Subject: Cordless cleaner for family pools

Hello,

We mould plastic and rubber parts for pool equipment makers, and we now want a finished product of our own: a cordless, tracked robotic pool cleaner. It is for families who are tired of dragging a hose round the pool. It should scrub and vacuum the floor, climb the walls and clean the waterline, in pools up to 3 m deep. We plan on 30,000 a year.

It should travel at least 10 metres a minute, filter at least 220 litres a minute, stop anything larger than 200 microns and hold at least 2 litres of debris. The owner empties it at the poolside without tools. With everything running it may draw 58 W, and a charge must then last 1.9 hours. It has to work with the charger we already sell, which gives 25.2 V and 2.5 A for 22.2 V packs. Its plug takes two 3 mm pins, 7 mm apart.

The electrics must be IP68 at 3 m, in chlorinated water, and the outside will stand in the sun for years. People will haul it out with one hand while it is still full of water, so allow for a pull of 200 N. Dry, it may weigh 9.5 kg. It must fit within 430 x 430 mm and 265 mm high, with everything that sticks out.

We are aiming at a works cost of 180 euros. We have no metal-cutting shop, so special metal pieces come from outside and should be few. Assembly is by hand with power screwdrivers, and we don't want anything that has to be shimmed or adjusted.

Please send us your proposal.

Kind regards

# The design

## What the pool asks

- **Depth.** 3 m of water is 29 kPa on every sealed wall.
- **Lifting out.** At 8.2 kg the robot weighs 80 N, so a pull of 200 N leaves 120 N, or 12 litres, for trapped water. The tail therefore needs large drains.
- **Climbing.** Something must press the tracks to the wall, and the weight in water must be small.
- **Energy.** 58 W for 1.9 hours is 110 Wh.
- **Speed.** 10 m/min needs slow wheels with a large reduction.

## Where the water goes

Water enters a 176 x 26 mm slot in the belly and rises into a basket in the rear half. It then passes forward over a sealed box and leaves upward through an axial pump. The jet's reaction presses the tracks to the surface.

| Choice | Taken | Alternative | Why it loses |
|---|---|---|---|
| Filter | behind the box | on top of it | the box's lid lies 130 mm up, and this basket with its grip adds 163: 293 mm, where 265 is allowed; a flatter one would have to surround the pump |
| Pressing to the wall | the filter pump's own jet | a separate thruster | another motor, driver and seal against the 180 euro aim |
| Track drive | pinion in a ring gear inside the wheel | gearmotor on the axle | needs about 212:1 in the gearhead; at the same power it gives 3.7 N m, where a 36 mm gearhead bears 2 |
| Brush drive | from the same ring gear | its own motors | two more gearmotors and seals; cost decides |
| Cells | twelve, 6S2P | six, 6S1P | 58 Wh lasts one hour |

## Tracks and brushes from one ring gear

Each gearmotor turns a 13-tooth pinion at 106 rpm. The front wheel's ring has 54 teeth of module 2, so the wheel turns at 25.5 rpm. With 434 mm of track per turn, that is 11 m/min.

**Force.** Turning on the spot in air is the heavy case that can be worked out. With friction of 0.8, it takes 0.8 x 80 N x 257 / 4 / 338 = 12 N in each track. The motor's rated 0.9 N m gives 0.9 x 54/13 / 0.069 = 54 N, less what the brush takes.

**Teeth.** At the 2 N m peak the pinion's tooth force is 2 / 0.013 = 154 N. Over 24 mm of face this gives 154 / (24 x 2 x 0.3) = 11 MPa, where acetal gears bear about 20. The seat on the shaft's flat is weaker: 3 x 2000 / (5 x 2.65²) = 171 MPa on its straight 5 mm, past acetal's yield; it must be made straight over all 21 mm, which gives 41.

**Shaft.** A plain bush sits right behind the pinion, so the force acts 18 mm from the bush's middle. That bends the 8 mm shaft to about 60 MPa. A spigot on the side frame enters the seal's bore and lines up bush, seal and gearbox without shims.

**Axles.** With no metal shop, the axles are moulded with the side frames, 20 mm across at the inner bearing. If the front wheels carry all 200 N, the stress at the inner bearing's shoulder is 100 x 19 / 540 = 3.5 MPa.

**Tracks.** They are moulded 1% short and stretched on. There is no tensioner to buy or adjust.

**Brushes.** A gear on the opposite side of the ring drives each roller at 106 rpm. The fin tips sweep rearward at 0.53 m/s, while the robot travels at 0.18, so dirt is thrown toward the intake.

## Pump and trim

The impeller sits directly on the motor shaft. Its pitch of 38 mm at 2,800 rpm sweeps 2,840 mm² x 38 mm x 46.7/s = 300 l/min. I expect 245 after slip. Through the outlet, 4.1 kg/s at 2.1 m/s gives a thrust of 8.6 N, of which I count on 8.

Three foam floats should leave about 3.5 N of weight in water, so a vertical wall needs friction of 3.5/8, or 0.44. That estimate rests on pieces that add up to about 7.5 kg. At the full 8.2 kg that I plan the loads with, the robot could weigh up to 10 N in water, more than the tracks can hold on a wall, so the floats must be sized again on the first weighed unit.

## The sealed box

One box holds the motors, battery and main board. Its largest flat wall spans 101 mm and is 4 mm thick: 0.5 x 0.029 x (101/4)² = 9 MPa at 3 m. The gasket is 3.2 mm high in a 2.5 mm groove, a squeeze of 22%, and sixteen M4 screws close it. Water pressure helps to shut the lid.

Each drive shaft has a two-lip pressure seal, and the pump shaft has two in tandem with grease between them. A one-way valve releases gas from a failing cell, and its port takes the leak tester.

## Emptying and lifting

The filter lid opens by a thumb catch, and the basket lifts straight out. Its floor swings down to drop the debris. A flap over the inlet keeps dirt in when the pump stops.

The grip is part of the shell, above a hand opening 120 x 30 mm. Twelve drain slots, 9 x 26 mm each, open in the tail behind two soft flaps.

## Pieces, materials and tools

At 30,000 a year, moulds pay for nearly every shaped piece, and they are the customer's own trade. Walls are mostly about 3 mm. Draft is mostly 0.6 to 1 degree, with 3.5 on the main faces where mould halves shut on each other.

| Pieces | Material | Process | Reason |
|---|---|---|---|
| Shell, top cover, filter lid, handle pocket, hub caps | ASA | injection moulding | stands sun |
| Chassis, pods, basket, door, brush cores, duct | ABS | injection moulding | cheap, tough, mostly shaded |
| Side frames, impeller, brush support | PP-GF30 | injection moulding | stiff, takes up little water |
| Box tub and lid | PC-ABS | injection moulding | strong under pressure |
| Wheels, gears, lid catch | acetal | injection moulding | slides wet, springs back |
| Light ring and base | clear PC | injection moulding, then welding | passes light, seals without screws |
| Tracks, brush sleeves, gasket | EPDM | rubber moulding | bears chlorine |
| Drain flaps, inlet flap, button cover, charging cap | silicone | compression moulding | soft, bears chlorine |
| Skirt | TPE | injection moulding | flexible near the floor |
| Floats | closed-cell foam | foamed in a mould | buoyancy |
| Filter mesh | polyester, 180 micron | die cut, moulded into the basket | no glued edge |
| Charging pins | plated brass | cold heading outside | conducts well; plated against corrosion |

**Bought:** motors with drivers, gearheads, battery pack in its watertight case, stainless bearings, seals, bushes, screws, connectors and valve. The two circuit boards are made outside too.

## Leads

The leads of the drive motors and the battery lie in loops, so that the box lid lifts far enough to unplug them. One coiled cable runs through the wet space to the lamps and button. It ends in a sealed M8 plug, so the shell comes off without opening the box.

## Assembly and service

1. Fit the pump motor, pins, valve and board to the box lid.
2. Fit the seals, motors and battery to the tub, close it and test it for leaks.
3. Add the impeller, duct and front float.
4. Set the box in the chassis and screw on the side frames.
5. Drop in the basket, plug in the lamps and screw down the shell.
6. Fit the drain flaps, brushes, gears, wheels with their tracks, and hub caps.

The two nose screws are reached through cross holes in the brush rollers, so the shell comes off with the running gear in place.

## Check against the brief

| Target | Verdict |
|---|---|
| 430 x 430 x 265 mm | met: 390 x 378 x 238, over the fins, tracks and charging cap |
| 9.5 kg | met: 8.2 kg |
| 10 m/min | met at the pack's nominal 22.2 V: 11; missed at an empty pack's 18 V, with 9, so drive motors of at least 6,100 rpm at 22.2 V are needed; to be tested near the end of a charge |
| 58 W, 1.9 hours | to be tested: 22.2 V x 2.6 A makes 58 W with each drive motor at 0.5 A, but 67 W at their rated 0.7 A; at 58 W the pack's nominal 115 Wh gives just under 2 hours, a margin of 5%, and an aged pack gives less, so cells above 2.6 Ah are needed, and the controller must cap the total at 58 W |
| 220 l/min | to be tested; 245 expected, but about 200 at 18 V, so the pump motor must hold 2,800 rpm down to there |
| 2 litres of debris | met: 239 x 102 x 119 mm inside, less corners, inlet and flap, is about 2.5 |
| 200 microns | missed as drawn: the mesh is 180, but the seam round the lid, 0.5 mm wide and 1.2 mm along its front, lets in unfiltered water; a soft lip must close this seam and any other gap over 0.2 mm that leads past the mesh, and the thumb catch must be tested against the lip's pressure. The model below doesn't have the lip yet: its way past the two hinge arms and the catch has to be worked out, and it must be in the model before release |
| Walls and waterline | open until the floats are sized again, then to be tested |
| IP68 at 3 m | to be tested |
| 200 N lift | to be tested; the grip works out at about 10 MPa; how the nose posts, 77 mm tall, bear the pull when the robot hangs nose up has to be worked out |
| Chlorine and sun | to be tested; ASA and EPDM are chosen for it, but chlorine attacks all acetal pieces, and sun the acetal wheels, ABS pods, PP side frames and PC light ring: stabilised grades or other plastics must be chosen |
| Existing charger | voltage and pins met: 3 mm, 7 mm apart; to be tested: the plug's body in the 17 mm well, which has a key slot and a rib between the pins; the blocking diode keeps some 0.3 V from the pack, so a MOSFET must replace it |
| Emptying without tools | met |
| Few special metal pieces, no adjustment | met: one type of pin, gearheads ordered with a long shaft and two torque slots, and a pump motor with a long shaft and a spigot for the seals' bore; no shims or tensioners |
| Assembly with power screwdrivers | missed in part: the inserts need a hot tip, the grooved pins a hand press and the light ring an ultrasonic welder; the customer must be asked which of these are at hand, and the others bought |
| 180 euros | not costed, and must be before release; the shared brush drive, single pump and moulded axles serve it |

**Limits that stay open:**
- At the waterline, grip sets the limit. With friction of 0.8 the tracks hold 6 N, so only about 0.3 litre of hull can rise out of the water. Whether the brushes then reach the waterline must be worked out, and the floats enlarged if not.
- The centre support leaves a strip of 6.6 mm between the brushes unswept, which overlapping passes must cover.
- The shaft seals wear. Those of the drives can be reached from outside once the side frames are off, but replacing the pump's means opening the box. A worn seal lets water into the box, and lithium cells that get wet can catch fire, so the battery pack comes in a watertight case of its own, with sealed leads and a one-way vent for a failing cell's gas. The case is 1.5 mm thick and the cells back it every 18.8 mm: 0.5 x 0.029 x (18.8/1.5)² = 2.3 MPa at 3 m. It adds about 55 g, and has to be tested under 3 m of water.

design.py (build123d, millimetres) builds the pieces and their assembly, and ends with product, the parts list, where each made piece names the folder of its shop programs. Its other words: bodies: what moves as one, the first standing still; joins: how the copies of a body hold; joints: a tree, each at 0 in the pose drawn; after: joints that move first; holds_by: the pair that keeps a setting, or hand, or load; stops: copies that meet at the end of a range; couples: gears, screws, belts and cables; followers: pushed along until they touch; rolls: how it runs on the floor; cables: drawn only; order: each copy with the way it comes from, and how far; show: about six seconds of the product at work; comes_out: pulls right out; along: threaded on before the wire is fixed; bends: pressed aside as the other moves; limbs: a latch, tab or flap that bends as part of its piece; yearly: how many are made in a year; spec: the ratings, loads, sizes and flows of such a product; drives: what moves each axis; unit: two parts of one bought reducer or screw. Part 1 of 3:

FILE: design.py
"""Cordless tracked pool cleaner. The brush end faces -y, the front axle lies over the origin, +x is the robot's left."""

import functools
import math

from build123d import *


WALL = 3
DRAFT = 1
RIB_DRAFT = 0.6
SHUT_DRAFT = 3.5  # where the mould's halves shut on each other
PILOT = {2.2: 1.7, 2.9: 2.3, 3.9: 3.1}  # cored holes for ISO 7049 thread-forming screws
CLEAR = {2.2: 2.6, 2.9: 3.3, 3.9: 4.4}

# Running gear
WHEELBASE = 257
FRONT_R, REAR_R = 67.5, 47.5
FRONT_DISH, REAR_DISH = 53.5, 33
FRONT_GROOVES, REAR_GROOVES = 44, 31
SPOKES, CAP_R = 10, 18
WHEEL_X, WHEEL_W, FLANGE_W = 148, 40, 9
INNER_BEARING, OUTER_BEARING, BEARING_W = (20, 32), (15, 28), 7  # ISO 15 series 6804 and 6902
INNER_SEAT, OUTER_SEAT, END_PLAY = 2, 29, 0.3  # the play keeps the hub screw's load off the balls
TRACK_X, TRACK_W = 149, 40
BAND, CLEAT, TRACK_RIB, CLEATS = 3, 4.5, 2.5, 90
TRACK_TIGHT, TRACK_EASE = 1.4, 0.12  # moulded so much tight on each wheel: 1% of stretch, 10 N in each run at 80 Shore A
FRONT_Z, REAR_Z = FRONT_R + BAND + CLEAT, REAR_R + BAND + CLEAT
LEAN = math.atan2(FRONT_Z - REAR_Z, WHEELBASE)
AXLE_SPAN = WHEELBASE / math.cos(LEAN)
SLOPE = math.tan(2 * LEAN)  # the track's upper run, which the shell's lines follow

# Gears: pinion and brush gear run in the front wheel's ring, on opposite sides of its axle
MODULE, SHIFT, PRESSURE_ANGLE = 2, 0.3, 20
PINION_TEETH, RING_TEETH = 13, 54
GEAR_X, GEAR_W, TOOTH_STOCK = 151, 24, 0.125  # the stock makes up for the draft of each flank, and leaves 0.3 of backlash
GEAR_CENTRES = MODULE * (RING_TEETH - PINION_TEETH) / 2
MESH_ANGLE = 7 * 360 / RING_TEETH
MOTOR_Y = GEAR_CENTRES * math.cos(math.radians(MESH_ANGLE) - LEAN)
MOTOR_Z = FRONT_Z + GEAR_CENTRES * math.sin(math.radians(MESH_ANGLE) - LEAN)
BRUSH_Y, BRUSH_Z = -MOTOR_Y, 2 * FRONT_Z - MOTOR_Z
SHAFT_D, SHAFT_FLAT, HUB_END, HUB_LAND = 8, 3, 3, 5
BUSH_D, BUSH_L, BUSH_FLANGE, BUSH_X = 10, 10, 15, 149  # ISO 3547 flanged bush 8 x 10 x 10 behind each pinion
SEAL_D, SEAL_W = 24, 7  # DIN 3760 shaft seal 8 x 24 x 7
SPIGOT_PLAY = 0.2  # of the spigots that enter the seals' moulded bores
GEARHEAD_D, GEARHEAD_L, GEARHEAD_X, ROTOR_D, MOTOR_RATIO = 36, 36, 119, 42, 51
SPIGOT_D, SPIGOT_L, FACE_PCD = 22, 2.5, 28  # the face of a 36 mm planetary gearbox

# Brush
BRUSH_R = BRUSH_Z  # the fins' tips sweep the floor that the tracks stand on
BRUSH_X, BRUSH_L = 3.3, 132.4
FINS, TABS, SLIT, SLIT_DEPTH = 24, 7, 1.4, 13
CORE_D, HEX_AF, HEX_L, JOURNAL_D, STUB_D = 51, 12, 22, 16, 12
BRUSH_VENTS, BRUSH_VENT_D = 16.5, 7  # four holes in each end, at this radius, flood and drain a roller
CORE_HOLE_D, SLEEVE_HOLE_D = 9, 7  # for the nose screws' driver
SUPPORT_SCREWS, SUPPORT_Z, SUPPORT_FOOT = [(-8, 27.4), (8, 27.4)], 23, (13, 23.2, 31.6)  # half width, front, rear; sunk into the belly

# Chassis and side frames
BELLY, CHASSIS_TOP, DECK_Z = 17, 82, 103
FRAME_X, FRAME_W, FRAME_R = 137, 10, 66
DRAIN_Y, TAIL_Y = 268, 294
INTAKE = (88, 166, 192)  # half width, front, rear
SKIRT = (114, 112, 224)
SKIRT_SCREWS = [(s * x, y) for s in (-1, 1) for x, y in ((108, 132), (108, 196), (45, 218))]
DRAIN_SLOTS = [27 + 15.5 * k for k in range(6)]
FLAP_X, FLAP_STUDS, STUD_Y = 66, (-40, -20, 20, 40), 278
FRAME_COLUMNS, FRAME_ROWS, COLUMN_X = (40, 230), (36, 70), 126
FRAME_SCREWS = [(y, z) for y in FRAME_COLUMNS for z in FRAME_ROWS]
FRAME_PEGS, PEG_D, PEG_HOLE, PEG_SLOT = [(75, 30), (205, 30)], 5, 5.2, 7.2  # the rear one stands in a slot, as the two mouldings shrink differently
POD_SCREWS = [(115, 65.6), (178, 59.2)]
POD_X, POD_BOTTOM, POD_FILLET = 177, 13, 1
BOX_FEET, BOX_FOOT_Z = [(s * 82, y) for s in (-1, 1) for y in (50, 113)], 64
NOSE_POSTS, NOSE_POST_Z = [(-88, BRUSH_Y), (88, BRUSH_Y)], 180  # their screws are reached through the brush rollers
TAIL_POSTS, TAIL_POST_Z = [(-FLAP_X, STUD_Y), (FLAP_X, STUD_Y)], 96  # their screws are reached through a notch in each drain flap

# Shell: each ring is (height at the side over the front axle, front, dip at the front, the front corner's reach across and along, its fullness)
CHIN = [(122, -64.6, 54, 52, 66, 0.76), (143, -62.8, 38, 55, 68, 0.76), (165, -59.5, 28.5, 58, 72, 0.76)]
SCOOP = [CHIN[-1], (171, -52.2, 24, 64, 74, 0.7), (179, -47.6, 14.5, 68, 74, 0.66), (188, -45.8, 0, 68, 73, 0.65)]
BROW = [SCOOP[-1], (215, -34.5, 0, 64, 70, 0.69), (242, -23.2, 0, 60, 67, 0.73)]
FLANK = [(122, 146.4, 294.8, 42), (165, 143.2, 292.2, 70), (242, 115, 286, 118)]  # (height, half width, rear, the rear corner's reach)
FENDER_X, BLEND_R, CHIN_Z = 147.6, 12, 99
CHEEK_TIP, CHEEK_TOP, CHEEK_WEB = (-56.2, 47), 106, 2.8  # the fenders run on down beside the brush, until they turn under; a web backs each
# The crown: (y, height on the centre plane, height at CROWN_X, fullness)
CROWN_X = 132
CROWN = [(-75, 222, 218, 3.6), (-40, 222, 212.5, 3.8), (-5, 222, 207, 4), (30, 222, 201.5, 4.3), (65, 222, 196, 4.6), (100, 221.5, 190.5, 4.8), (135, 219.5, 185, 4.8),
         (170, 214.5, 180, 4.4), (205, 205, 174.5, 3.5), (240, 193, 166.5, 2.6), (275, 181, 156.5, 2.1), (310, 169, 146, 1.9)]
SEAM_Z, SEAM_GAP, COVER_SIDE_Y, COVER_FRONT, COVER_REAR, LID_FRONT = 191.3, 0.5, 4, -24, 140.4, 141.6
SHELL_GATE_Y, LID_GATE_Y = 120, 178
SEAM_BOW = (46, 4.5)  # the seam bows back behind the light ring: half width, depth
BAY = (125, 267, 48)  # the filter bay's mouth: half width, rear, corner
HANDLE_X, HANDLE_Z, HANDLE_REAR, POCKET_TOP = 60, (158, 188), 4.5, 217.6
POCKET_SCREWS, POCKET_Z = [(-69, -32), (69, -32)], 192
COVER_SCREWS = [(s * 123, y) for s in (-1, 1) for y in (42, 124)]
HINGE_X, HINGE_Y, HINGE_Z, ARM_R, LID_OPEN = 56, 113, 210, 28.6, 115
HINGE_PIN, PIN_SEAT = 3, 2.98  # for ISO 8742 pins, which hold by the ridges of their middle third
KEEPERS, KEEPER_REACH, KEEPER_Z, KEEPER_T = [s * HINGE_X + t * 12.9 for s in (-1, 1) for t in (-1, 1)], 8, 208.4, 3.5
KEEPER_SCREWS = [(x, HINGE_Y + t * KEEPER_REACH) for x in KEEPERS for t in (-1, 1)]
LIP_MIDDLE, LIP_END = (279, 297, 185), (272, 285, 183.5)  # the lid's finger lip: front, rear, top
LIP_X, LIP_H, LIP_WALL, LIP_TILT = 70, 12.5, 2.2, 8
NOTCH_X, NOTCH_Y, NOTCH_Z = 54, 280, 180.3  # under each end of the lip
CATCH_SCREWS, CATCH_Z, CATCH_FOOT = [(-13, 270), (13, 270)], 172, 2.4
CATCH_X, CATCH_BACK, CATCH_T, CATCH_PRESSED = 10, 283, 1.5, 8
LAND_Y, LAND_Z, PAD_TOP = 283.5, 143.2, 160  # the level land in the shell that the catch hooks under; the top of its thumb pad
SIDE_FLOAT, SIDE_FLOAT_Z = (48, 78, 57), 194
SIDE_FLOAT_AT, SIDE_FLOAT_PEGS = (92, 100.5), (-19, 19)

# Sealed box
BOX_X, BOX_FRONT, BOX_REAR, BOX_FLOOR, BOX_WALL, SHELF_Z, JOINT_Z = 124, 4, 127, 21, 4, 76, 126
BOX_FLANGE, FLANGE_T = (136.5, -13, 140), 4
BOX_SCREWS = [(x, y) for x in (-114, -66, 0, 66, 114) for y in (-5, 133.7)] + [(s * 130.5, y) for s in (-1, 1) for y in (4, 62, 120)]
GASKET_W, GASKET_H, GROOVE_H = 2.9, 3.2, 2.5
HUMP_X, HUMP_FRONT, HUMP_REAR, HUMP_Z, BASIN_Z, WELL_R = 112, 5, 60, 184, 112, 44
FLOAT_PEGS, FLOAT_Y, FLOAT_Z = (-98, -28, 28, 98), -6, 135
CLAMP_SCREWS, CLAMP_Z, SADDLE_X, CLAMP_TOP = [(82, 70), (73, 98)], 92, 87, MOTOR_Z + 25
LEAD_AT = (79, 26.5)
BATTERY_Y, CELL_D, PACK_CASE_T, PAD_T = 81, 18.8, 1.5, 3
BATTERY_W, BATTERY_L, BATTERY_H = 6 * CELL_D + 2 * PACK_CASE_T, 68 + 2 * PACK_CASE_T, 2 * CELL_D + 2 * PACK_CASE_T  # over the pack's watertight case
BATTERY_Z = BOX_FLOOR + BOX_WALL
BOARD_L, BOARD_H, BOARD_T, BOARD_Y, BOARD_Z = 110, 60, 1.6, 11, 150.6
BRACKET_SCREWS, BRACKET_Z, BRACKET_T = [(-8, 33), (8, 33)], 101, 2.5  # for the bracket under the board
SOCKET_X = 45
# On the main board: place along it, place up it, ways, pitch
SOCKETS = {"J1": (-SOCKET_X, 6, 2, 3.96), "J2": (SOCKET_X, -12, 6, 2), "J3": (-SOCKET_X, -12, 6, 2), "J4": (SOCKET_X, 3.5, 4, 2.5), "J5": (-SOCKET_X, 20, 2, 2.5), "J6": (SOCKET_X, 19, 6, 2)}
LAMP_PORT, VALVE_PORT, PORT_Z = (92, 42), (-92, 42), HUMP_Z + 1.5
LAMP_SOCKET_L, LAMP_PLUG_Z, LAMP_PLUG_REACH = 9.5, 11.5, 18

# Pump and controls
PUMP_Y, OUTLET_R, THROAT_R = 73, 27, 31
PUMP_FACE_Z, PUMP_D, PUMP_EARS, PUMP_EAR_R = 101, 62, (90, 210, 330), 37
PUMP_SPIGOT_L, PUMP_SEALS = 3, 2  # the seals lie in tandem with grease between them
DUCT_Z, DUCT_EAR_R, DUCT_EARS = 134, 38.5, (45, 135, 225, 315)
VANES, VANE_H, VANE_HUB_D = 5, 14, 20
IMPELLER_Z, IMPELLER_H, BLADES, BLADE_SWEEP, BLADE_RISE, BLADE_T = 140, 18, 5, 57, 6, 1.6
RING_R, RING_TOP, RING_Z, HOUSING_TOP, WELD_RIDGE = 46, 227, 204, 215, 0.4
DUCT_H = RING_Z - WELD_RIDGE - 2.1 - DUCT_Z
CONTROL_X, CONTROL_Y = 56, 32
BUTTON_AT = (CONTROL_X, CONTROL_Y - PUMP_Y)  # from the pump's axis
RING_EARS = [(-56, 0), (0, -56), (0, 56), (75, -55)]
LAMP_BOARD_Z, LAMP_R = 206, 38
LAMP_SCREWS = [(-33, -19), (12, 36), (40, -29)]
RING_CABLE = (37, -7)
SWITCH_W, SWITCH_H, STEM_D, SWITCH_TRAVEL, SWITCH_ROOM = 6, 4.3, 3.5, 0.25, 12
PLUNGER_D, GLAND_D, GLAND_H = 4, 6.5, 2.8  # for a 4 x 1.5 O-ring
PLUNGER_PLAY, PLUNGER_STOP = 0.5, 1.2  # from its tip to the switch, and from its head to the gland
HEAD_R, HEAD_Z, HEAD_TOP, HEAD_LIP = 6.9, GLAND_H + PLUNGER_STOP, 5.8, 1.2  # the plunger's head, and the button cover's lip under it
CAP_Z, SOCKET_FLOOR, CHARGE_PINS = 222, 199, (-3.5, 3.5)
PEDESTAL_D, PEDESTAL_H = 13.4, 3  # the pins stand clear of the water that drains from their well

# Filter basket
BASKET_X, BASKET_FRONT, BASKET_REAR, BASKET_R = 122, 152, 259, 44
DOOR_Z, BASKET_Z, BASKET_TOP, BASKET_WALL, MESH_T = 26, 36, 150, 2.5, 0.3
MESH_Z, MESH_ENDS, FRONT_MESH_X = (42, 144), 160, 100
TOP_MESH_INSET, MESH_LAP = 7, 4  # the frame holds the mesh by that lap round every window
DOOR_HINGE_Y, DOOR_HINGE_X, KNUCKLE_W, LUG_W, DOOR_OPEN = 147.5, 89, 21.6, 3.6, 90
INLET_TOP, FLAP_OPEN, FLAP_SCREWS = 60, 60, [(x, 161.5) for x in (-65, 0, 65)]
BASKET_LIFT = 320
GRIP_SCREWS, GRIP_Z, GRIP_TOP, GRIP_H = [(-64, 210), (64, 210)], 161, 189, 7
GRIP_BAR, GRIP_RIB_H = (54.5, 73.5), 10  # the ribbed bar in the basket's top that carries each post of the handle

SIDE = Plane.YZ  # sketches in y and z, extruded along x
FRONT = Plane.XZ  # sketches in x and z, extruded along -y


# ---------------------------------------------------------------- features


def join(*shapes):
    add(list(shapes))


def cut(*shapes):
    add(list(shapes), mode=Mode.SUBTRACT)


def both(*shapes):
    """The shapes and their mirror images across the centre plane."""
    return [*shapes, *(shape.mirror(Plane.YZ) for shape in shapes)]


def taper(height, draft=DRAFT):
    return abs(height) * math.tan(math.radians(draft))


def polar(radius, angle):
    return radius * math.cos(math.radians(angle)), radius * math.sin(math.radians(angle))


def rect(u0, u1, v0, v1, radius=0, far_radius=None):
    far = radius if far_radius is None else far_radius
    return [(u0, v0, radius), (u1, v0, radius), (u1, v1, far), (u0, v1, far)]


def strip(a, b, width, radius=0):
    """The corners of a bar of that width from a to b."""
    across = (Vector(*b) - Vector(*a)).normalized().rotate(Axis.Z, 90) * width / 2
    return [(p[0] + s * across.X, p[1] + s * across.Y, radius) for p, s in ((a, -1), (b, -1), (b, 1), (a, 1))]


def outline(corners, grow=0):
    """A closed sketch line through corners (u, v) or (u, v, fillet radius), offset outward by grow."""
    points = [Vector(*c[:2]) for c in corners]
    hand = math.copysign(1, sum(a.cross(b).Z for a, b in zip(points, points[1:] + points[:1])))
    stops = []
    for k, corner in enumerate(corners):
        a, b = (points[k] - points[k - 1]).normalized(), (points[(k + 1) % len(points)] - points[k]).normalized()
        out = Vector(a.Y + b.Y, -a.X - b.X) * hand / (1 + a.dot(b))
        tip, convex = points[k] + out * grow, math.copysign(1, a.cross(b).Z * hand)
        if len(corner) > 2 and corner[2]:
            radius = max(corner[2] + convex * grow, 0.2)
            reach = radius * math.sqrt((1 - a.dot(b)) / (1 + a.dot(b)))
            stops.append([tip - a * reach, tip - (out - out.normalized()) * radius * convex, tip + b * reach])
        else:
            stops.append([tip])
    edges = []
    for here, ahead in zip(stops, stops[1:] + stops[:1]):
        if len(here) == 3:
            edges.append(Edge.make_three_point_arc(*here))
        if (ahead[0] - here[-1]).length > 1e-6:
            edges.append(Edge.make_line(here[-1], ahead[0]))
    return Wire(edges)


def drawn(sketch, z0, z1, draft=DRAFT, grow=0, on=Plane.XY):
    """An extrusion of sketch(offset) from z0 to z1 that narrows by the draft on its way; a negative draft widens it."""
    start = on.offset(z0) * sketch(grow)
    if not draft:
        return Solid.extrude(Face(start), on.z_dir * (z1 - z0))
    end = on.offset(z1) * sketch(grow - taper(z1 - z0, draft))
    flat = lambda a, b: a.geom_type == GeomType.LINE and (a % 0).cross(b % 0).length < 1e-9
    sides = [Face(Wire.make_polygon([a @ 0, a @ 1, b @ 1, b @ 0])) if flat(a, b) else Shell.make_loft([Wire([a]), Wire([b])], ruled=True).face() for a, b in zip(start.edges(), end.edges())]
    return Solid(Shell([Face(start), *sides, Face(end)]))


def pad(corners, z0, z1, draft=DRAFT, grow=0, on=Plane.XY):
    return drawn(functools.partial(outline, corners), z0, z1, draft, grow, on)


def block(x0, x1, y0, y1, z0, z1):
    return pad(rect(x0, x1, y0, y1), z0, z1, 0)


def boss(at, d, z0, z1, draft=RIB_DRAFT, on=Plane.XY):
    """A round boss or core pin, d across at z0, narrowing toward z1."""
    base = Plane(on.from_local_coords((*at, z0)), on.x_dir, on.z_dir * math.copysign(1, z1 - z0))
    if not draft:
        return Solid.make_cylinder(d / 2, abs(z1 - z0), base)
    return Solid.make_cone(d / 2, d / 2 - taper(z1 - z0, draft), abs(z1 - z0), base)


def hole(at, d, z0, z1, on=Plane.XY):
    return boss(at, d, z0, z1, 0, on)


def deep_pilot(at, size, z0, z1):
    """A long cored hole for a thread-forming screw, with draft."""
    return boss(at, PILOT[size] + 0.1, z0, z1)


def rib(a, b, root, z0, z1, on=Plane.XY):
    return pad(strip(a, b, root), z0, z1, RIB_DRAFT, on=on)


def across(corners, x0, x1, grow=0):
    """A side profile drawn straight across the robot."""
    return pad(corners, x0, x1, 0, grow, SIDE)


def web(corners, x, root, z0, z1):
    """A rib at x with a side profile, thinning from z0 to z1."""
    ys = [c[0] for c in corners]
    return across(corners, x - root, x + root) & rib((x, min(ys) - 5), (x, max(ys) + 5), root, z0, z1)


def turned(profile):
    """A profile of (radius, z) revolved about z."""
    return Solid.revolve(Face(FRONT * outline(profile)), 360, Axis.Z)


def rounded_floor(hollow, radius):
    return hollow.fillet(radius, hollow.edges().group_by(Axis.Z)[0])


def round_about(shape, count, start=0):
    return [shape.rotate(Axis.Z, start + k * 360 / count) for k in range(count)]


def gear(teeth, root, tip, backlash, grow=0):
    """An involute gear's outline, with a tooth on +x."""
    angle = math.radians(PRESSURE_ANGLE)
    base, involute = MODULE * teeth / 2 * math.cos(angle), lambda a: math.tan(a) - a
    half = lambda r: math.degrees((math.pi / 2 + 2 * SHIFT * math.tan(angle)) / teeth + involute(angle) - involute(math.acos(min(base / r, 1))) + (grow - backlash) / base)
    radii = [root + grow + (tip - root) * k / 4 for k in range(5)]
    edges, step = [], 360 / teeth
    for at in (k * step for k in range(teeth)):
        rising, falling = [polar(r, at - half(r)) for r in radii], [polar(r, at + half(r)) for r in radii[::-1]]
        edges += [Edge.make_spline([Vector(p) for p in rising]), Edge.make_three_point_arc(rising[-1], polar(radii[-1], at), falling[0]), Edge.make_spline([Vector(p) for p in falling]),
                  Edge.make_three_point_arc(falling[-1], polar(radii[0], at + step / 2), polar(radii[0], at + step - half(radii[0])))]
    return Wire(edges)


def shaft_seat(height):
    """A blind seat for a motor's 8 mm shaft with its flat on +x: a straight land with 0.04 of play, and draft toward the mouth. The screw clamps its end wall to the shaft's end."""
    flat, floor = rect(-SHAFT_D, SHAFT_FLAT + 0.02, -SHAFT_D, SHAFT_D), height - HUB_END
    bore = [boss((0, 0), SHAFT_D + 0.04, floor - HUB_LAND, end, draft) & pad(flat, floor - HUB_LAND, end, draft) for end, draft in ((floor, 0), (0, -RIB_DRAFT))]
    return [*bore, hole((0, 0), CLEAR[3.9], 0, height), boss((0, 0), SHAFT_D + 1.2, 0, 0.6, 45)]


# ---------------------------------------------------------------- wheels, tracks and gears


def tread(radius, grooves, grow):
    """The rim's outline, with a groove for the track's rib on +x."""
    edges, step, tip, root = [], 360 / grooves, radius - 0.1 + grow, radius - TRACK_RIB - 0.3 + grow
    mouth, floor = math.degrees((2.8 - grow) / tip), math.degrees((1.7 - grow) / root)
    for at in (k * step for k in range(grooves)):
        points = [polar(tip, at - mouth), polar(root, at - floor), polar(root, at + floor), polar(tip, at + mouth)]
        edges += [*(Edge.make_line(a, b) for a, b in zip(points, points[1:])), Edge.make_three_point_arc(points[-1], polar(tip, at + step / 2), polar(tip, at + step - mouth))]
    return Wire(edges)


def wheel(radius, dish, grooves, spoke_w, spoke_angle, ring_gear):
    flange, web_z, floor, rim = WHEEL_W - FLANGE_W, WHEEL_W - 8, WHEEL_W - 5, radius - 4.8
    inner, outer, hub_top = INNER_BEARING[1] / 2 - 0.02, OUTER_BEARING[1] / 2 - 0.02, OUTER_SEAT + BEARING_W
    spoke = [(19, -2.6), (dish + 1, -spoke_w / 2), (dish + 1, spoke_w / 2), (19, 2.6)]
    back, shoulder = 59.4 if ring_gear else dish + 3, OUTER_SEAT - END_PLAY
    with BuildPart() as part:
        join(turned([(0, web_z), (back, web_z), (back + 0.1, WHEEL_W - WALL), (rim - 0.4, WHEEL_W - WALL), (rim - 0.3, flange), (radius, flange), (radius - 0.15, WHEEL_W, 1), (dish + 0.6, WHEEL_W), (dish, floor),
                     (17.3, floor), (17, hub_top), (0, hub_top)]), boss((0, 0), 37.4, web_z + 1, 1))
        join(*round_about(pad(spoke, floor - 0.5, floor + 3, 8), SPOKES, spoke_angle))
        cut(*round_about(pad([(21, -1), (dish - 2, 2.4 - spoke_w / 2), (dish - 2, spoke_w / 2 - 2.4), (21, 1)], web_z, floor - 0.2, 5), SPOKES, spoke_angle))
        cut(turned([(0, 0), (inner + 1.5, 0), (inner, 1.5), (inner, INNER_SEAT + BEARING_W), (14.9, INNER_SEAT + BEARING_W), (14.6, shoulder - 2.7), (13.1, shoulder - 2.7),
                    (13.1, shoulder), (outer, shoulder), (outer, hub_top - 0.5), (outer + 0.5, hub_top), (0, hub_top)]))
        toothed_rim = drawn(functools.partial(tread, radius, grooves), flange, 0, RIB_DRAFT) - boss((0, 0), 2 * rim - 0.6, flange, 0, -RIB_DRAFT)
        if ring_gear:
            gaps = functools.partial(gear, RING_TEETH, 52.9, 57.1, -0.05)
            join(toothed_rim, boss((0, 0), 2 * back, web_z, 4) - drawn(gaps, web_z, 3, -RIB_DRAFT, -TOOTH_STOCK))
            cut(drawn(gaps, web_z, WHEEL_W - WALL, DRAFT, -TOOTH_STOCK) - boss((0, 0), 2 * dish + 3.4, web_z, WHEEL_W, -DRAFT))  # the gaps run on under the flange, for even walls
        else:
            join(toothed_rim, *round_about(rib((17, 0), (rim + 1, 0), 2.2, WHEEL_W - 2, 8) - boss((0, 0), 2 * dish + 3, floor - 1, WHEEL_W, 0), SPOKES // 2))
    return part.part


def make_front_wheel():
    return wheel(FRONT_R, FRONT_DISH, FRONT_GROOVES, 13, 0, True)


def make_rear_wheel():
    return wheel(REAR_R, REAR_DISH, REAR_GROOVES, 8.5, 18, False)


def make_hub_cap():
    with BuildPart() as part:
        join(turned([(CLEAR[3.9] / 2, -2), (5, -2), (5.4, -1.5), (5.4, 0), (9.3, 0), (9.4, 2.4), (15.9, 2.4), (16, 1.2), (CAP_R, 1.2), (CAP_R - 0.1, 4.8, 1), (4.3, 4.8), (4.1, 1.5), (CLEAR[3.9] / 2, 1.5)]))
    return part.part


NOSE_ARC, TAIL_ARC = (FRONT_R + BAND / 2) * (math.pi / 2 + LEAN), (REAR_R + BAND / 2) * (math.pi / 2 - LEAN)
TRACK_LENGTH = 2 * (NOSE_ARC + WHEELBASE + TAIL_ARC)


def track_point(run, out):
    """The point of the track as moulded that lies so far along the band from the front wheel's nose, and so far outside its inner face."""
    run %= TRACK_LENGTH
    side, run = (1, run) if run <= TRACK_LENGTH / 2 else (-1, TRACK_LENGTH - run)
    straight = min(max(run - NOSE_ARC, 0), WHEELBASE) / WHEELBASE
    angle = math.pi - min(run, NOSE_ARC) / (FRONT_R + BAND / 2) - max(run - NOSE_ARC - WHEELBASE, 0) / (REAR_R + BAND / 2)
    tight = TRACK_TIGHT * max(1 - min(straight, 1 - straight) / TRACK_EASE, 0)
    radius = FRONT_R + (REAR_R - FRONT_R) * straight + out - tight
    return Vector(AXLE_SPAN * straight + radius * math.cos(angle), side * radius * math.sin(angle))


def toothed(base, tip, base_w, tip_w):
    edges, pitch = [], TRACK_LENGTH / CLEATS
    for run in (k * pitch for k in range(CLEATS)):
        points = [track_point(run + w / 2, out) for w, out in ((-base_w, base), (-tip_w, tip), (tip_w, tip), (base_w, base))]
        a, b, c = points[-1], track_point(run + pitch / 2, base), track_point(run + pitch - base_w / 2, base)
        edges += [*(Edge.make_line(p, q) for p, q in zip(points, points[1:])), Edge.make_three_point_arc(a, b, c) if ((a + c) / 2 - b).length > 0.02 else Edge.make_line(a, c)]
    return Wire(edges)


def wrap(out):
    """A line round the track, so far outside its inner face."""
    upper, lower = ([track_point(side * (NOSE_ARC + WHEELBASE * t), out) for t in (0, TRACK_EASE, 1 - TRACK_EASE, 1)] for side in (1, -1))
    return Wire([Edge.make_three_point_arc(lower[0], track_point(0, out), upper[0]), *Wire.make_polygon(upper, close=False).edges(),
                 Edge.make_three_point_arc(upper[-1], track_point(TRACK_LENGTH / 2, out), lower[-1]), *Wire.make_polygon(lower[::-1], close=False).edges()])


TRACK_RIB_W = WHEEL_X + WHEEL_W - FLANGE_W - TRACK_X - 0.5


def make_track():
    with BuildPart() as part:
        extrude(Face(toothed(BAND, BAND + CLEAT, 5.6, 2), [wrap(0)]), TRACK_W, dir=(0, 0, 1))
        extrude(Face(wrap(1), [toothed(0.4, -TRACK_RIB, 4.2, 2.2)]), TRACK_RIB_W, dir=(0, 0, 1))
    return part.part


def pinion_teeth(z0):
    pitch_r = MODULE * PINION_TEETH / 2
    return drawn(functools.partial(gear, PINION_TEETH, pitch_r + (SHIFT - 1.25) * MODULE, pitch_r + (SHIFT + 0.9) * MODULE, 0.05), z0, z0 + GEAR_W, RIB_DRAFT, TOOTH_STOCK)


def make_pinion():
    with BuildPart() as part:
        join(pinion_teeth(0))
        for mouth, floor in ((0, GEAR_W / 2 - 1.5), (GEAR_W, GEAR_W / 2 + 1.5)):
            cut(boss((0, 0), 18, mouth, floor, DRAFT) - boss((0, 0), 13, mouth, floor, -DRAFT))  # coring for even walls
        cut(*shaft_seat(GEAR_W))
    return part.part


HEX_X = BRUSH_X + BRUSH_L - HEX_L


def hexagon(across_flats):
    return [polar(across_flats / math.sqrt(3), 60 * k) for k in range(6)]


def make_brush_gear():
    teeth = GEAR_X - HEX_X
    with BuildPart() as part:
        join(pinion_teeth(teeth))
        join(boss((0, 0), JOURNAL_D + 0.3, teeth, HEX_L + 0.2), boss((0, 0), 21, teeth, FRAME_X + FRAME_W + 0.4 - HEX_X, 3))
        join(pad(hexagon(HEX_AF - 0.1), HEX_L + 0.2, 0, RIB_DRAFT))
        cut(turned([(0, 0), (CLEAR[3.9] / 2, 0), (CLEAR[3.9] / 2, 3), (4, 3), (4.2, HEX_L + 2), (5, HEX_L + 4), (5.4, teeth - 1), (8, teeth + 3), (8.4, teeth + GEAR_W), (0, teeth + GEAR_W)]))
    return part.part


# ---------------------------------------------------------------- brush


def core_keys(grow):
    return round_about(pad(strip((20, 0), (CORE_D / 2 + 1, 0), 3.2), 0, BRUSH_L - 12, RIB_DRAFT, grow), 4, 45)


def brush_vents(z0, z1):
    return round_about(hole((BRUSH_VENTS, 0), BRUSH_VENT_D, z0, z1), 4, 45)


def driver_holes(d):
    """Across a roller, under its nose screw: the shell comes off without the running gear"""
    return [hole((0, NOSE_POSTS[1][0] - BRUSH_X), d, way * 20, way * 60, FRONT) for way in (-1, 1)]


def make_brush_core():
    with BuildPart() as part:
        join(boss((0, 0), CORE_D, 0, BRUSH_L), *core_keys(0))
        cut(boss((0, 0), CORE_D - 5.6, 0, BRUSH_L - WALL), boss((0, 0), CORE_D - 4.6, 0, 0.5, 45))
        join(boss((0, 0), 19, BRUSH_L - 1, BRUSH_L - HEX_L - 2.5), boss((0, 0), 8.6, BRUSH_L - HEX_L, BRUSH_L - HEX_L - 17))
        cut(pad(hexagon(HEX_AF), BRUSH_L, BRUSH_L - HEX_L, RIB_DRAFT), boss((0, 0), 14.6, BRUSH_L, BRUSH_L - 1, 50), hole((0, 0), PILOT[3.9], BRUSH_L - HEX_L, BRUSH_L - HEX_L - 14.5))
        cut(*brush_vents(BRUSH_L - WALL - 1, BRUSH_L), *driver_holes(CORE_HOLE_D))
    return part.part


def make_brush_plug():
    spigot, bore = (CORE_D - 5.6) / 2 + 0.04, STUB_D / 2 + 0.15
    with BuildPart() as part:
        join(turned([(bore + 0.5, -1.5), (CORE_D / 2 + 1.5, -1.5), (CORE_D / 2 + 1.5, 0), (spigot, 0), (spigot - taper(9, RIB_DRAFT), 9), (spigot - 0.7, 10), (spigot - 2, 10), (spigot - 2.2, 1),
                     (bore + 2.4, 1), (bore + 2, 13), (bore - taper(14, RIB_DRAFT), 13), (bore, -1)]))
        cut(*brush_vents(-1.5, 1))
    return part.part


def make_brush_sleeve():
    root, tab = CORE_D / 2, BRUSH_L / TABS
    fin = pad([(root, -0.85), (BRUSH_R, -0.5), (BRUSH_R, 0.5), (root, 0.85)], 0, BRUSH_L, 0)
    slit = lambda z: block(BRUSH_R - SLIT_DEPTH, BRUSH_R + 1, -2, 2, z - SLIT / 2, z + SLIT / 2)
    rows = [fin - [slit(tab * k) for k in range(1, TABS)], fin - [slit(tab * (k + 0.5)) for k in range(TABS)]]
    with BuildPart() as part:
        join(boss((0, 0), CORE_D + 5.4, 0, BRUSH_L), *round_about(rows[0], FINS // 2, -180 / FINS), *round_about(rows[1], FINS // 2, 180 / FINS))
        cut(boss((0, 0), 0.98 * CORE_D, 0, BRUSH_L), *core_keys(0.1), *driver_holes(SLEEVE_HOLE_D))
    return part.part


def make_brush_support():
    half, front, rear = SUPPORT_FOOT
    arm = [(BRUSH_Y - 13, BRUSH_Z + 13, 12), (BRUSH_Y - 13, BRUSH_Z - 7, 8), (8, BELLY, 6), (rear, BELLY, 1), (rear, SUPPORT_Z - 0.2), (22.5, SUPPORT_Z - 0.2), (22.3, 44, 3), (BRUSH_Y + 6, BRUSH_Z + 13, 10)]
    with BuildPart() as part:
        join(across(arm, -1.5, 1.5))
        join(*both(boss((BRUSH_Y, BRUSH_Z), STUB_D + 0.05, 0, 14.5, on=SIDE), pad(rect(front, rear, SUPPORT_Z - 3.2, SUPPORT_Z + 0.05), 0, half, RIB_DRAFT, on=SIDE)))
        cut(*both(boss((BRUSH_Y, BRUSH_Z), 7, 0, 15, -RIB_DRAFT, SIDE)), *(hole(at, CLEAR[2.9], BELLY, SUPPORT_Z + 1) for at in SUPPORT_SCREWS))
    return part.part


# ---------------------------------------------------------------- chassis, side frames and pods


def under_track(y):
    """The height of the side frames' upper edge."""
    return FRONT_Z + FRAME_R / math.cos(2 * LEAN) - SLOPE * y


FRAME_REAR_R = FRAME_R - FRONT_R + REAR_R
FRAME_END = WHEELBASE + FRAME_REAR_R
FRAME = [(-FRAME_R, BELLY, 57), (FRAME_END, BELLY, 37), (FRAME_END, under_track(FRAME_END), FRAME_REAR_R), (-FRAME_R, under_track(-FRAME_R), FRAME_R)]
BELOW_SHELL = [(-110, 0), (340, 0), (340, CHASSIS_TOP), (150, CHASSIS_TOP), (100, CHEEK_TIP[1] - 0.3), (-110, CHEEK_TIP[1] - 0.3)]
CHEEK = [(-110, CHEEK_TIP[1]), CHEEK_TIP, (CHEEK_TIP[0] + taper(CHEEK_TOP - CHEEK_TIP[1]), CHEEK_TOP), (-110, CHEEK_TOP)]  # what the shell's cheek takes of a side frame
CHASSIS_WALL = 3.5
DECK_NOSE = [(117, -60, 60), (FRAME_X - 1, -55.9), (FRAME_X - 1, -50)]


def support_pocket(grow):
    half, front, rear = SUPPORT_FOOT
    return pad(rect(-half - 0.5, half + 0.5, front - 10, rear + 0.4), BELLY, SUPPORT_Z + grow, DRAFT, grow)


def basket_guides():
    """Ribs that stand 0.7 off the seated basket. Their tops slope back at 30 degrees, and lead it in from wherever the bay lets it lie."""
    floor, side, rear, front = BELLY + CHASSIS_WALL - 1, BASKET_X + 0.5, BASKET_REAR + 0.5, BASKET_FRONT - 0.5

    def slope(toe, heel, z):
        top, back = z + abs(heel - toe) / math.tan(math.radians(30)), math.copysign(1, heel - toe)
        return [(toe, floor), (toe + back * taper(z - floor, RIB_DRAFT), z), (heel, top), (heel + back * taper(top - floor, RIB_DRAFT), floor)]

    sides = [pad(slope(side, FRAME_X - 2, 48), -y - 2, -y + 2, 0, on=FRONT) & rib((side - 1, y), (FRAME_X, y), 2.6, floor, 80) for y in (170, 190)]
    return both(*sides, web(slope(rear, DRAIN_Y + 1.6, 64), 35, 2.6, floor, 85), web(slope(front, 139, 36), 60, 2.6, floor, 80))


def make_chassis():
    hood, floor, deck = BRUSH_Y + DECK_Z - BRUSH_Z, BELLY + CHASSIS_WALL, DECK_Z - WALL
    front = [(-55, deck), (hood - WALL - 0.4, deck, 55), (hood - WALL + 0.6, BELLY, 4)]
    inside = [(-60, DECK_Z), (hood - 0.4, DECK_Z, 58), (hood + 0.7, floor, 1.5), (DRAIN_Y, floor, 1.5), (DRAIN_Y + 1.6, 120), (-60, 120)]
    drain = [(DRAIN_Y + 2.8, 0), (DRAIN_Y + 2.8, BELLY), (DRAIN_Y + 3.8, CHASSIS_TOP - WALL), (TAIL_Y - 3.2, CHASSIS_TOP - WALL), (TAIL_Y - 2.8, 60), (TAIL_Y + 5, 60), (TAIL_Y + 5, 0)]
    half, ahead, behind = INTAKE
    with BuildPart() as part:
        join(across([*front, (TAIL_Y - 18, BELLY), (TAIL_Y - 1, 34), (TAIL_Y, CHASSIS_TOP), (22, CHASSIS_TOP), (12, 92), (10, DECK_Z + 5), (-50, DECK_Z + 5), (-55.1, DECK_Z + 0.5)], -FRAME_X, FRAME_X))
        cut(across(inside, -150, 150) & pad(rect(CHASSIS_WALL - FRAME_X, FRAME_X - CHASSIS_WALL, -70, 300), floor - 1, 121, -RIB_DRAFT))
        cut(across(drain, -150, 150) & pad(rect(-FRAME_X + 2.6, FRAME_X - 2.6, 250, 310), BELLY - 1, CHASSIS_TOP, RIB_DRAFT))
        join(pad(DECK_NOSE + [(-c[0], *c[1:]) for c in DECK_NOSE[::-1]], deck, DECK_Z, 0))  # shuts the gap behind the shell's chin, so that the pump draws through the filter
        join(pad(rect(-half, half, ahead, behind, 5), floor - 1, DOOR_Z, grow=2.6))
        join(*(rib((x, 134), (x, ahead - 1), 2, floor - 1, DOOR_Z) for x in (-60, -25, 25, 60)), *(rib((x, behind + 1), (x, DRAIN_Y + 1), 2, floor - 1, DOOR_Z) for x in (-96, -66, -35, 35, 66, 96)))
        join(rib((-FRAME_X + 2, 133), (FRAME_X - 2, 133), 2.2, floor - 1, floor + 12))
        join(*basket_guides(), *both(*(pad(rect(COLUMN_X, FRAME_X - 2, y - 9.4, y + 9.4), floor - 1, CHASSIS_TOP - 2, RIB_DRAFT) for y in FRAME_COLUMNS)))
        join(support_pocket(2.6) & block(-30, 30, hood - 1, 60, floor - 1, 40), *(boss(at, 6.8, SUPPORT_Z + 1, SUPPORT_Z + 10) for at in SUPPORT_SCREWS))
        join(*(boss(at, 16, floor - 1, BOX_FOOT_Z) for at in BOX_FEET), *(boss(at, 15.6, deck + 1, NOSE_POST_Z) for at in NOSE_POSTS), *(boss(at, 11.4, CHASSIS_TOP - 1, TAIL_POST_Z) for at in TAIL_POSTS))
        join(*(boss(at, 6.8, floor - 1, DOOR_Z) for at in SKIRT_SCREWS))
        cut(pad(rect(-half, half, ahead, behind, 5), DOOR_Z, BELLY - 1, -3), support_pocket(0), *(hole(at, PILOT[2.9], SUPPORT_Z, SUPPORT_Z + 8) for at in SUPPORT_SCREWS))
        cut(*(pad(rect(x - 2, x + 2, TAIL_Y - 5, TAIL_Y + 2), 59, CHASSIS_TOP - WALL) for x in (-120, 0, 120)))  # these let the air out from under the tail
        cut(*(boss(at, 10, BELLY, BOX_FOOT_Z - WALL) for at in BOX_FEET), *(boss(at, 10.2, deck - 1, NOSE_POST_Z - WALL) for at in NOSE_POSTS))
        cut(*(hole(at, CLEAR[3.9], z - WALL, z) for places, z in ((BOX_FEET, BOX_FOOT_Z), (NOSE_POSTS, NOSE_POST_Z)) for at in places))
        cut(*(hole(at, PILOT[2.9], BELLY, DOOR_Z - 1) for at in SKIRT_SCREWS), *(boss(at, 7, CHASSIS_TOP - WALL, TAIL_POST_Z - 2.5) + hole(at, CLEAR[2.9], CHASSIS_TOP, TAIL_POST_Z) for at in TAIL_POSTS))
        cut(*drain_slots(DRAIN_Y + 6), *both(*chassis_side_holes()), *(hole((s * FLAP_X + x, STUD_Y), 3.2, CHASSIS_TOP - WALL, CHASSIS_TOP) for s in (-1, 1) for x in FLAP_STUDS))
    return part.part


def drain_slots(start):
    return both(*(pad(rect(x - 4.5, x + 4.5, 30, 56, 1), -DRAIN_Y + 1, -start, -DRAFT, on=FRONT) for x in DRAIN_SLOTS))


def chassis_side_holes():
    """The coring of the columns round the frame screws' bosses, their pilots, room for the pod screws' heads, and the frame's peg holes."""
    floor = COLUMN_X + 3.4
    bosses = [boss(at, 8.2, floor, FRAME_X, on=SIDE) for at in FRAME_SCREWS]
    pockets = [pad(rect(y - 6.2, y + 6.2, BELLY + 5, CHASSIS_TOP - 5, 2), FRAME_X, floor, on=SIDE) - bosses for y in FRAME_COLUMNS]
    y, z = FRAME_PEGS[1]
    slot = across(rect(y - PEG_SLOT / 2, y + PEG_SLOT / 2, z - PEG_HOLE / 2, z + PEG_HOLE / 2, 2), FRAME_X - 5, FRAME_X)
    shallow = [hole(at, d, FRAME_X - 5, FRAME_X, SIDE) for places, d in ((POD_SCREWS, 7), (FRAME_PEGS[:1], PEG_HOLE)) for at in places]
    return [*pockets, *(hole(at, PILOT[3.9], COLUMN_X - 1, FRAME_X, SIDE) for at in FRAME_SCREWS), *shallow, slot]


def frame_body(inset, x0, x1, draft):
    """The side frame's outline, stepped where the shell lies on it."""
    stepped = pad(FRAME, x0, x1, draft, -WALL - 0.3 - inset, SIDE) + (pad(FRAME, x0, x1, draft, -inset, SIDE) & pad(BELOW_SHELL, x0 - 1, x1 + 1, draft, -inset, SIDE))
    return stepped - pad(CHEEK, x0 - 1, x1 + 1, -draft, 0.3 + inset, SIDE)


def stub_axle():
    """Each bearing seat has a straight land at its shoulder, and draft beyond it."""
    inner, outer, seat = INNER_BEARING[0] / 2, OUTER_BEARING[0] / 2, WHEEL_X - FRAME_X
    first, second = seat + INNER_SEAT, seat + OUTER_SEAT
    end = second + BEARING_W - 0.2
    return turned([(0, 1), (inner + 1.9, 1), (inner + 1.7, first), (inner, first), (inner, first + 2.8), (inner - 0.05, first + BEARING_W), (inner - 0.3, first + BEARING_W + 1),
                   (inner - 0.7, second), (outer, second), (outer, second + 2.8), (outer - 0.04, end - 0.5), (outer - 0.5, end), (0, end)])


def axle_cores():
    end = WHEEL_X - FRAME_X + OUTER_SEAT + BEARING_W
    return [boss((0, 0), 15.4, 0, end - 18, DRAFT), turned([(0, end + 1), (5.6, end + 1), (5.4, end - 15), (3.8, end - 15), (3.6, end - 2.2), (PILOT[3.9] / 2 + 0.05, end - 2.2), (PILOT[3.9] / 2 - 0.1, end - 15.5), (0, end - 15.5)])]


def shaft_housing():
    """Round the drive shaft: the seat of its bush, and a spigot that enters the box's seal bore, which puts bush, seal and gearbox in line."""
    spigot, seat, end = (SEAL_D - SPIGOT_PLAY) / 2, BUSH_D / 2 - 0.02, BUSH_X - FRAME_X
    return turned([(9.6, -4), (spigot - 0.6, -4), (spigot - 0.04, -3.4), (spigot, 0), (spigot, 1), (8.1, 1), (8, end), (seat + 0.4, end), (seat, end - 0.4), (seat, 0), (9.5, 0)])


AXLES = [(0, FRONT_Z), (WHEELBASE, REAR_Z)]


@functools.cache
def make_left_side_frame():
    plate, edge = FRAME_X + WALL, FRAME_X + FRAME_W
    at_axle = [SIDE.offset(FRAME_X).location * Pos(*at) for at in AXLES]
    ribs = [rib((y, z), (y + polar(reach, a)[0], z + polar(reach, a)[1]), 2.2, plate - 1, edge - 1, SIDE) for (y, z), reach, angles in zip(AXLES, (72, 52), ((90, 135, 180, 270, 315), (0, 60, 120, 240, 300))) for a in angles]
    ribs += [rib((y, 10), (y, 140), 2.2, plate - 1, edge, SIDE) for y in (62, 96, 146, 196)] + [rib((0, FRONT_Z), (62, FRONT_Z + 8), 2.2, plate - 1, edge - 1, SIDE), rib((62, 46), (WHEELBASE, 46), 2.2, plate - 1, edge, SIDE)]
    ribs += [rib((0, z), (62, z + 62 * (MOTOR_Z - z) / MOTOR_Y), 2.2, plate - 1, edge - 1, SIDE) for z in (FRONT_Z, MOTOR_Z + 12)]  # these cross at the drive shaft
    ribs += [boss((BRUSH_Y, BRUSH_Z), JOURNAL_D + 6, plate - 1, edge, on=SIDE), *(boss(at, 13.6, plate - 1, edge, on=SIDE) for at in FRAME_SCREWS), *(boss(at, 11.2, plate - 1, plate + 3, on=SIDE) for at in POD_SCREWS)]
    with BuildPart() as part:
        join(frame_body(0, FRAME_X, edge, DRAFT))
        cut(frame_body(2.8, plate, edge + 1, -DRAFT) - ribs)
        cut(*(boss(at, 6.8, plate, edge, -5, SIDE) for at in POD_SCREWS), *(boss(at, 9, plate, edge + 1, -DRAFT, SIDE) for at in FRAME_SCREWS), hole((MOTOR_Y, MOTOR_Z), BUSH_D + 2, FRAME_X, edge, SIDE))
        join(SIDE.offset(FRAME_X).location * Pos(MOTOR_Y, MOTOR_Z) * shaft_housing())
        join(*(place * stub_axle() for place in at_axle), *(boss(at, PEG_D, FRAME_X + 1, FRAME_X - 3, 2, SIDE) for at in FRAME_PEGS))
        cut(*(place * core for place in at_axle for core in axle_cores()), boss((BRUSH_Y, BRUSH_Z), JOURNAL_D + 0.25, FRAME_X, edge + 1, -RIB_DRAFT, SIDE))
        cut(*(hole(at, CLEAR[size], FRAME_X, plate, SIDE) for places, size in ((FRAME_SCREWS, 3.9), (POD_SCREWS, 2.9)) for at in places))
    return part.part


def make_right_side_frame():
    return mirror(make_left_side_frame(), Plane.YZ)


POD_CELLS = [[(214, 98.5, 9), (84, 119.7, 6), (106.5, 83, 12), (194, 75, 22)], [(202, 49.6, 7), (202.6, 64, 7), (91, 75.2, 7), (89.6, 60.9, 7)], [(205, 15.6, 7), (193, 40.3, 20), (103, 49, 9), (87, 15.6, 5)]]
POD_RIBS = [[(186, 102.7), (177, 88), (172, 67)], [(164.5, 106.2), (156, 91), (151, 69.2)], [(143, 109.7), (135, 94), (131, 71.2)], [(122.5, 113), (115, 96), (111, 73.2)],
            [(171, 52.7), (172.5, 35), (179.5, 16)], [(150.6, 54.8), (152, 36), (158, 16)], [(129.7, 56.9), (131, 37), (136, 16)], [(109.3, 58.9), (110, 38), (114.5, 16)]]


def bow(points, grow):
    """The outline of a thin arc through three points."""
    arc = Edge.make_three_point_arc(*points)
    left, right = ([arc @ t + (arc % t).rotate(Axis.Z, turn) * grow for t in (0, 0.5, 1)] for turn in (90, -90))
    return Wire([Edge.make_three_point_arc(*left), Edge.make_line(left[2], right[2]), Edge.make_three_point_arc(*right[::-1]), Edge.make_line(right[0], left[0])])


@functools.cache
def make_left_pod():
    back, half = FRAME_X + FRAME_W, 1.15
    with BuildPart() as part:
        join(across([(71, POD_BOTTOM, 2), (206.5, POD_BOTTOM, 2), (206.5, 70, 8), (214, 86, 8), (214, 104, 2), (71, 126.4, 2)], back, back + 2.4))
        cells = [pad(cell, back + 1, POD_X, RIB_DRAFT, half, SIDE) - pad(cell, back + 1, POD_X, -RIB_DRAFT, -half, SIDE) for cell in POD_CELLS]
        join(*cells, *(drawn(functools.partial(bow, points), back + 1, POD_X, RIB_DRAFT, half, SIDE) for points in POD_RIBS))
        fillet(part.edges(Select.NEW).filter_by_position(Axis.X, back, POD_X - 1), POD_FILLET)
        join(*(boss(at, 6.8, back + 1, FRAME_X + WALL, on=SIDE) for at in POD_SCREWS))
        cut(*(hole(at, PILOT[2.9], FRAME_X + WALL, back + 0.6, SIDE) for at in POD_SCREWS))
    return part.part


def make_right_pod():
    return mirror(make_left_pod(), Plane.YZ)


def make_skirt():
    half, ahead, behind = SKIRT
    plan, top = rect(-half, half, ahead - 20, behind, 0, 3), BELLY - 2
    with BuildPart() as part:
        join(pad(plan, BELLY, 1, DRAFT, 1))
        cut(pad(plan, top, 0, -DRAFT, -1), pad(plan, BELLY + 1, 0, 0, -11), block(-150, 150, 0, ahead, 0, BELLY + 1))
        cut(*(block(-150, 150, ahead + 12 + 15 * k, ahead + 15 + 15 * k, 0, top - 2) for k in range(7)), *(block(x - 1.5, x + 1.5, behind - 3, behind + 3, 0, top - 2) for x in range(-105, 106, 15)))
        cut(*(hole(at, CLEAR[2.9], 10, BELLY) for at in SKIRT_SCREWS))
    return part.part


def make_drain_flap():
    stud = turned([(0, -1), (1.55, -1), (1.55, WALL), (2.3, WALL), (2.3, WALL + 0.6), (1.1, WALL + 4), (1, WALL + 8), (0, WALL + 8)])
    with BuildPart() as part:
        join(across([(0, 0), (11, 0), (11, -2), (1.5, -2, 1), (1.5, -56), (0, -56)], -48, 48))
        with Locations(*((x, STUD_Y - DRAIN_Y - 3.8) for x in FLAP_STUDS)):
            add(stud)
        cut(pad(rect(-4.5, 4.5, 2, 14, 2), -3, 1, 0))  # for the tail screw's driver
    return part.part


# ---------------------------------------------------------------- shell, top cover and filter lid


def flank(height):
    """The half width, the rear and the rear corner's reach at that height. All bands share them, so that their creases fade out along the sides."""
    share = lambda row: math.prod((height - other[0]) / (row[0] - other[0]) for other in FLANK if other is not row)
    return [sum(share(row) * row[k] for row in FLANK) for k in (1, 2, 3)]

def ring(height, front, dip, across_x, along_y, full, inset):
    """Half a line round the body. It follows the tracks' slope along the side, and dips across the front."""
    half, rear, reach = (size - inset for size in flank(height))
    front, across_x, along_y = front + inset, across_x - inset, along_y - inset
    x, y, tail_x, tail_y = half - across_x, front + along_y, half - 0.9 * reach, rear - reach
    nose = [(0, front, 1), (x / 2, front, 1), (x, front, 1), (x + full * across_x, front, 0.92), (half, y - full * along_y, 0.15), (half, y, 0)]
    tail = [(half, (y + tail_y) / 2), (half, tail_y), (half, rear - 0.45 * reach), (half - 0.45 * reach, rear), (tail_x, rear), (tail_x / 2, rear), (0, rear)]
    poles = [(u, v, height - SLOPE * v - dip * share) for u, v, share in nose] + [(u, v, height - SLOPE * v) for u, v in tail]
    return Wire([Edge.make_bspline(poles, [0, 0, 0, *range(len(poles) - 2), *[len(poles) - 3] * 3], 3)])


@functools.cache
def walls(inset):
    rings = [[ring(*row, 1.04 * inset) for row in rows] for rows in (CHIN, SCOOP, BROW)]
    bands = both(*(Shell.make_loft(band).face() for band in rings))
    ends = [Face.make_surface_from_curves(line.edge(), line.edge().mirror(Plane.YZ)) for line in (rings[0][0], rings[-1][-1])]
    return Solid(Shell(bands + ends)).fix()


@functools.cache
def crown(inset):
    """All that lies under the crowned top."""
    sections = []
    for y, middle, edge, power in CROWN:
        fall = lambda x: (middle - edge) * (abs(x) / CROWN_X) ** power
        top = [Vector(x, y, middle - fall(x) - inset * math.hypot(1, fall(x + 0.5) - fall(x - 0.5))) for x in range(-154, 155, 22)]
        sections.append(Wire([Edge.make_spline(top, parameters=list(range(len(top)))), *Wire.make_polygon([top[-1], (154, y, 20 + inset), (-154, y, 20 + inset), top[0]], close=False).edges()]))
    return Solid.make_loft(sections)


@functools.cache
def skin(inset):
    return walls(inset) & crown(inset)


def seam_z(y):
    return SEAM_Z - SLOPE * y


@functools.cache
def lid_room(gap):
    """What the top cover and the filter lid take of the body."""
    side = [(COVER_SIDE_Y + 1, seam_z(COVER_SIDE_Y + 1), 21), (340, seam_z(340)), (340, 270), (COVER_SIDE_Y + 1 - taper(270 - SEAM_Z, SHUT_DRAFT), 270)]
    return across(side, -200, 200, -gap) + pad(rect(-121, 121, COVER_FRONT + taper(222 - HANDLE_Z[1], SHUT_DRAFT), 60, 34, 0), HANDLE_Z[1], 270, -SHUT_DRAFT, -gap)


@functools.cache
def hull(inset):
    """The body, blended into the fenders that follow the wheels."""
    fenders = across(FRAME, -FENDER_X - 2 * BLEND_R, FENDER_X + 2 * BLEND_R, -1.15 * inset)
    joined = skin(inset) + fenders
    blended = joined.fillet(BLEND_R + inset, [edge for edge in joined.edges().filter_by(GeomType.BSPLINE) if fenders.shell().distance_to(edge @ 0.5) < 0.01])
    plan = rect(-FENDER_X, FENDER_X, -100, 340)
    return blended & (pad(plan, FRONT_Z, 240, RIB_DRAFT, -inset) + pad(plan, FRONT_Z, CHEEK_TIP[1] - 10, RIB_DRAFT, -inset))


def cheek_web():
    return web(CHEEK, FRAME_X + 0.1 + CHEEK_WEB / 2, CHEEK_WEB, CHEEK_TOP, CHEEK_TIP[1]) & across(FRAME, 0, 200, -WALL / 2)


def under_shell():
    """The room of the side frames and the chassis, and the mouth for the brush."""
    mouth = pad(rect(-FRAME_X - 0.1, FRAME_X + 0.1, -110, 0), CHEEK_TOP, 0, -RIB_DRAFT) & block(-200, 200, -120, 10, 0, CHIN_Z)
    return across(FRAME, -200, 200, -WALL) + across(BELOW_SHELL, -200, 200, 0.3) + mouth


def handle_mouth(front):
    return pad(rect(-HANDLE_X, HANDLE_X, *HANDLE_Z, 2), 39, -front, -DRAFT, on=FRONT)


def cover_lug_z(y):
    return seam_z(y) - 3.2


def seam_pad(x, y):
    """A land that holds the top cover or the lid one seam gap off the shell."""
    high = SEAM_GAP * math.hypot(1, SLOPE)
    return across([(v, seam_z(v) + dz) for v, dz in ((y - 4, -1), (y + 4, -1), (y + 4, high), (y - 4, high))], x - 4, x + 4)


def rim_flat(y, rim_z, height):
    return [(y + t, rim_z(y + t) + rise) for t, rise in ((-6, 0), (6, 0), (6, height), (-6, height))]


def catch_notch():
    """In the bay's rear edge. Its back leans 30 degrees: more than the catch's path, so that the hook slides down it."""
    profile = [(BAY[1] - 5, LAND_Z), (LAND_Y, LAND_Z), (LAND_Y, LAND_Z + 0.6), (LAND_Y + 4, LAND_Z + 7.5), (BAY[1] - 5, 155)]
    return across(profile, -20, 20) & pad(rect(-CATCH_X - 2, CATCH_X + 2, BAY[1] - 2, 300), LAND_Z, 160, -SHUT_DRAFT)
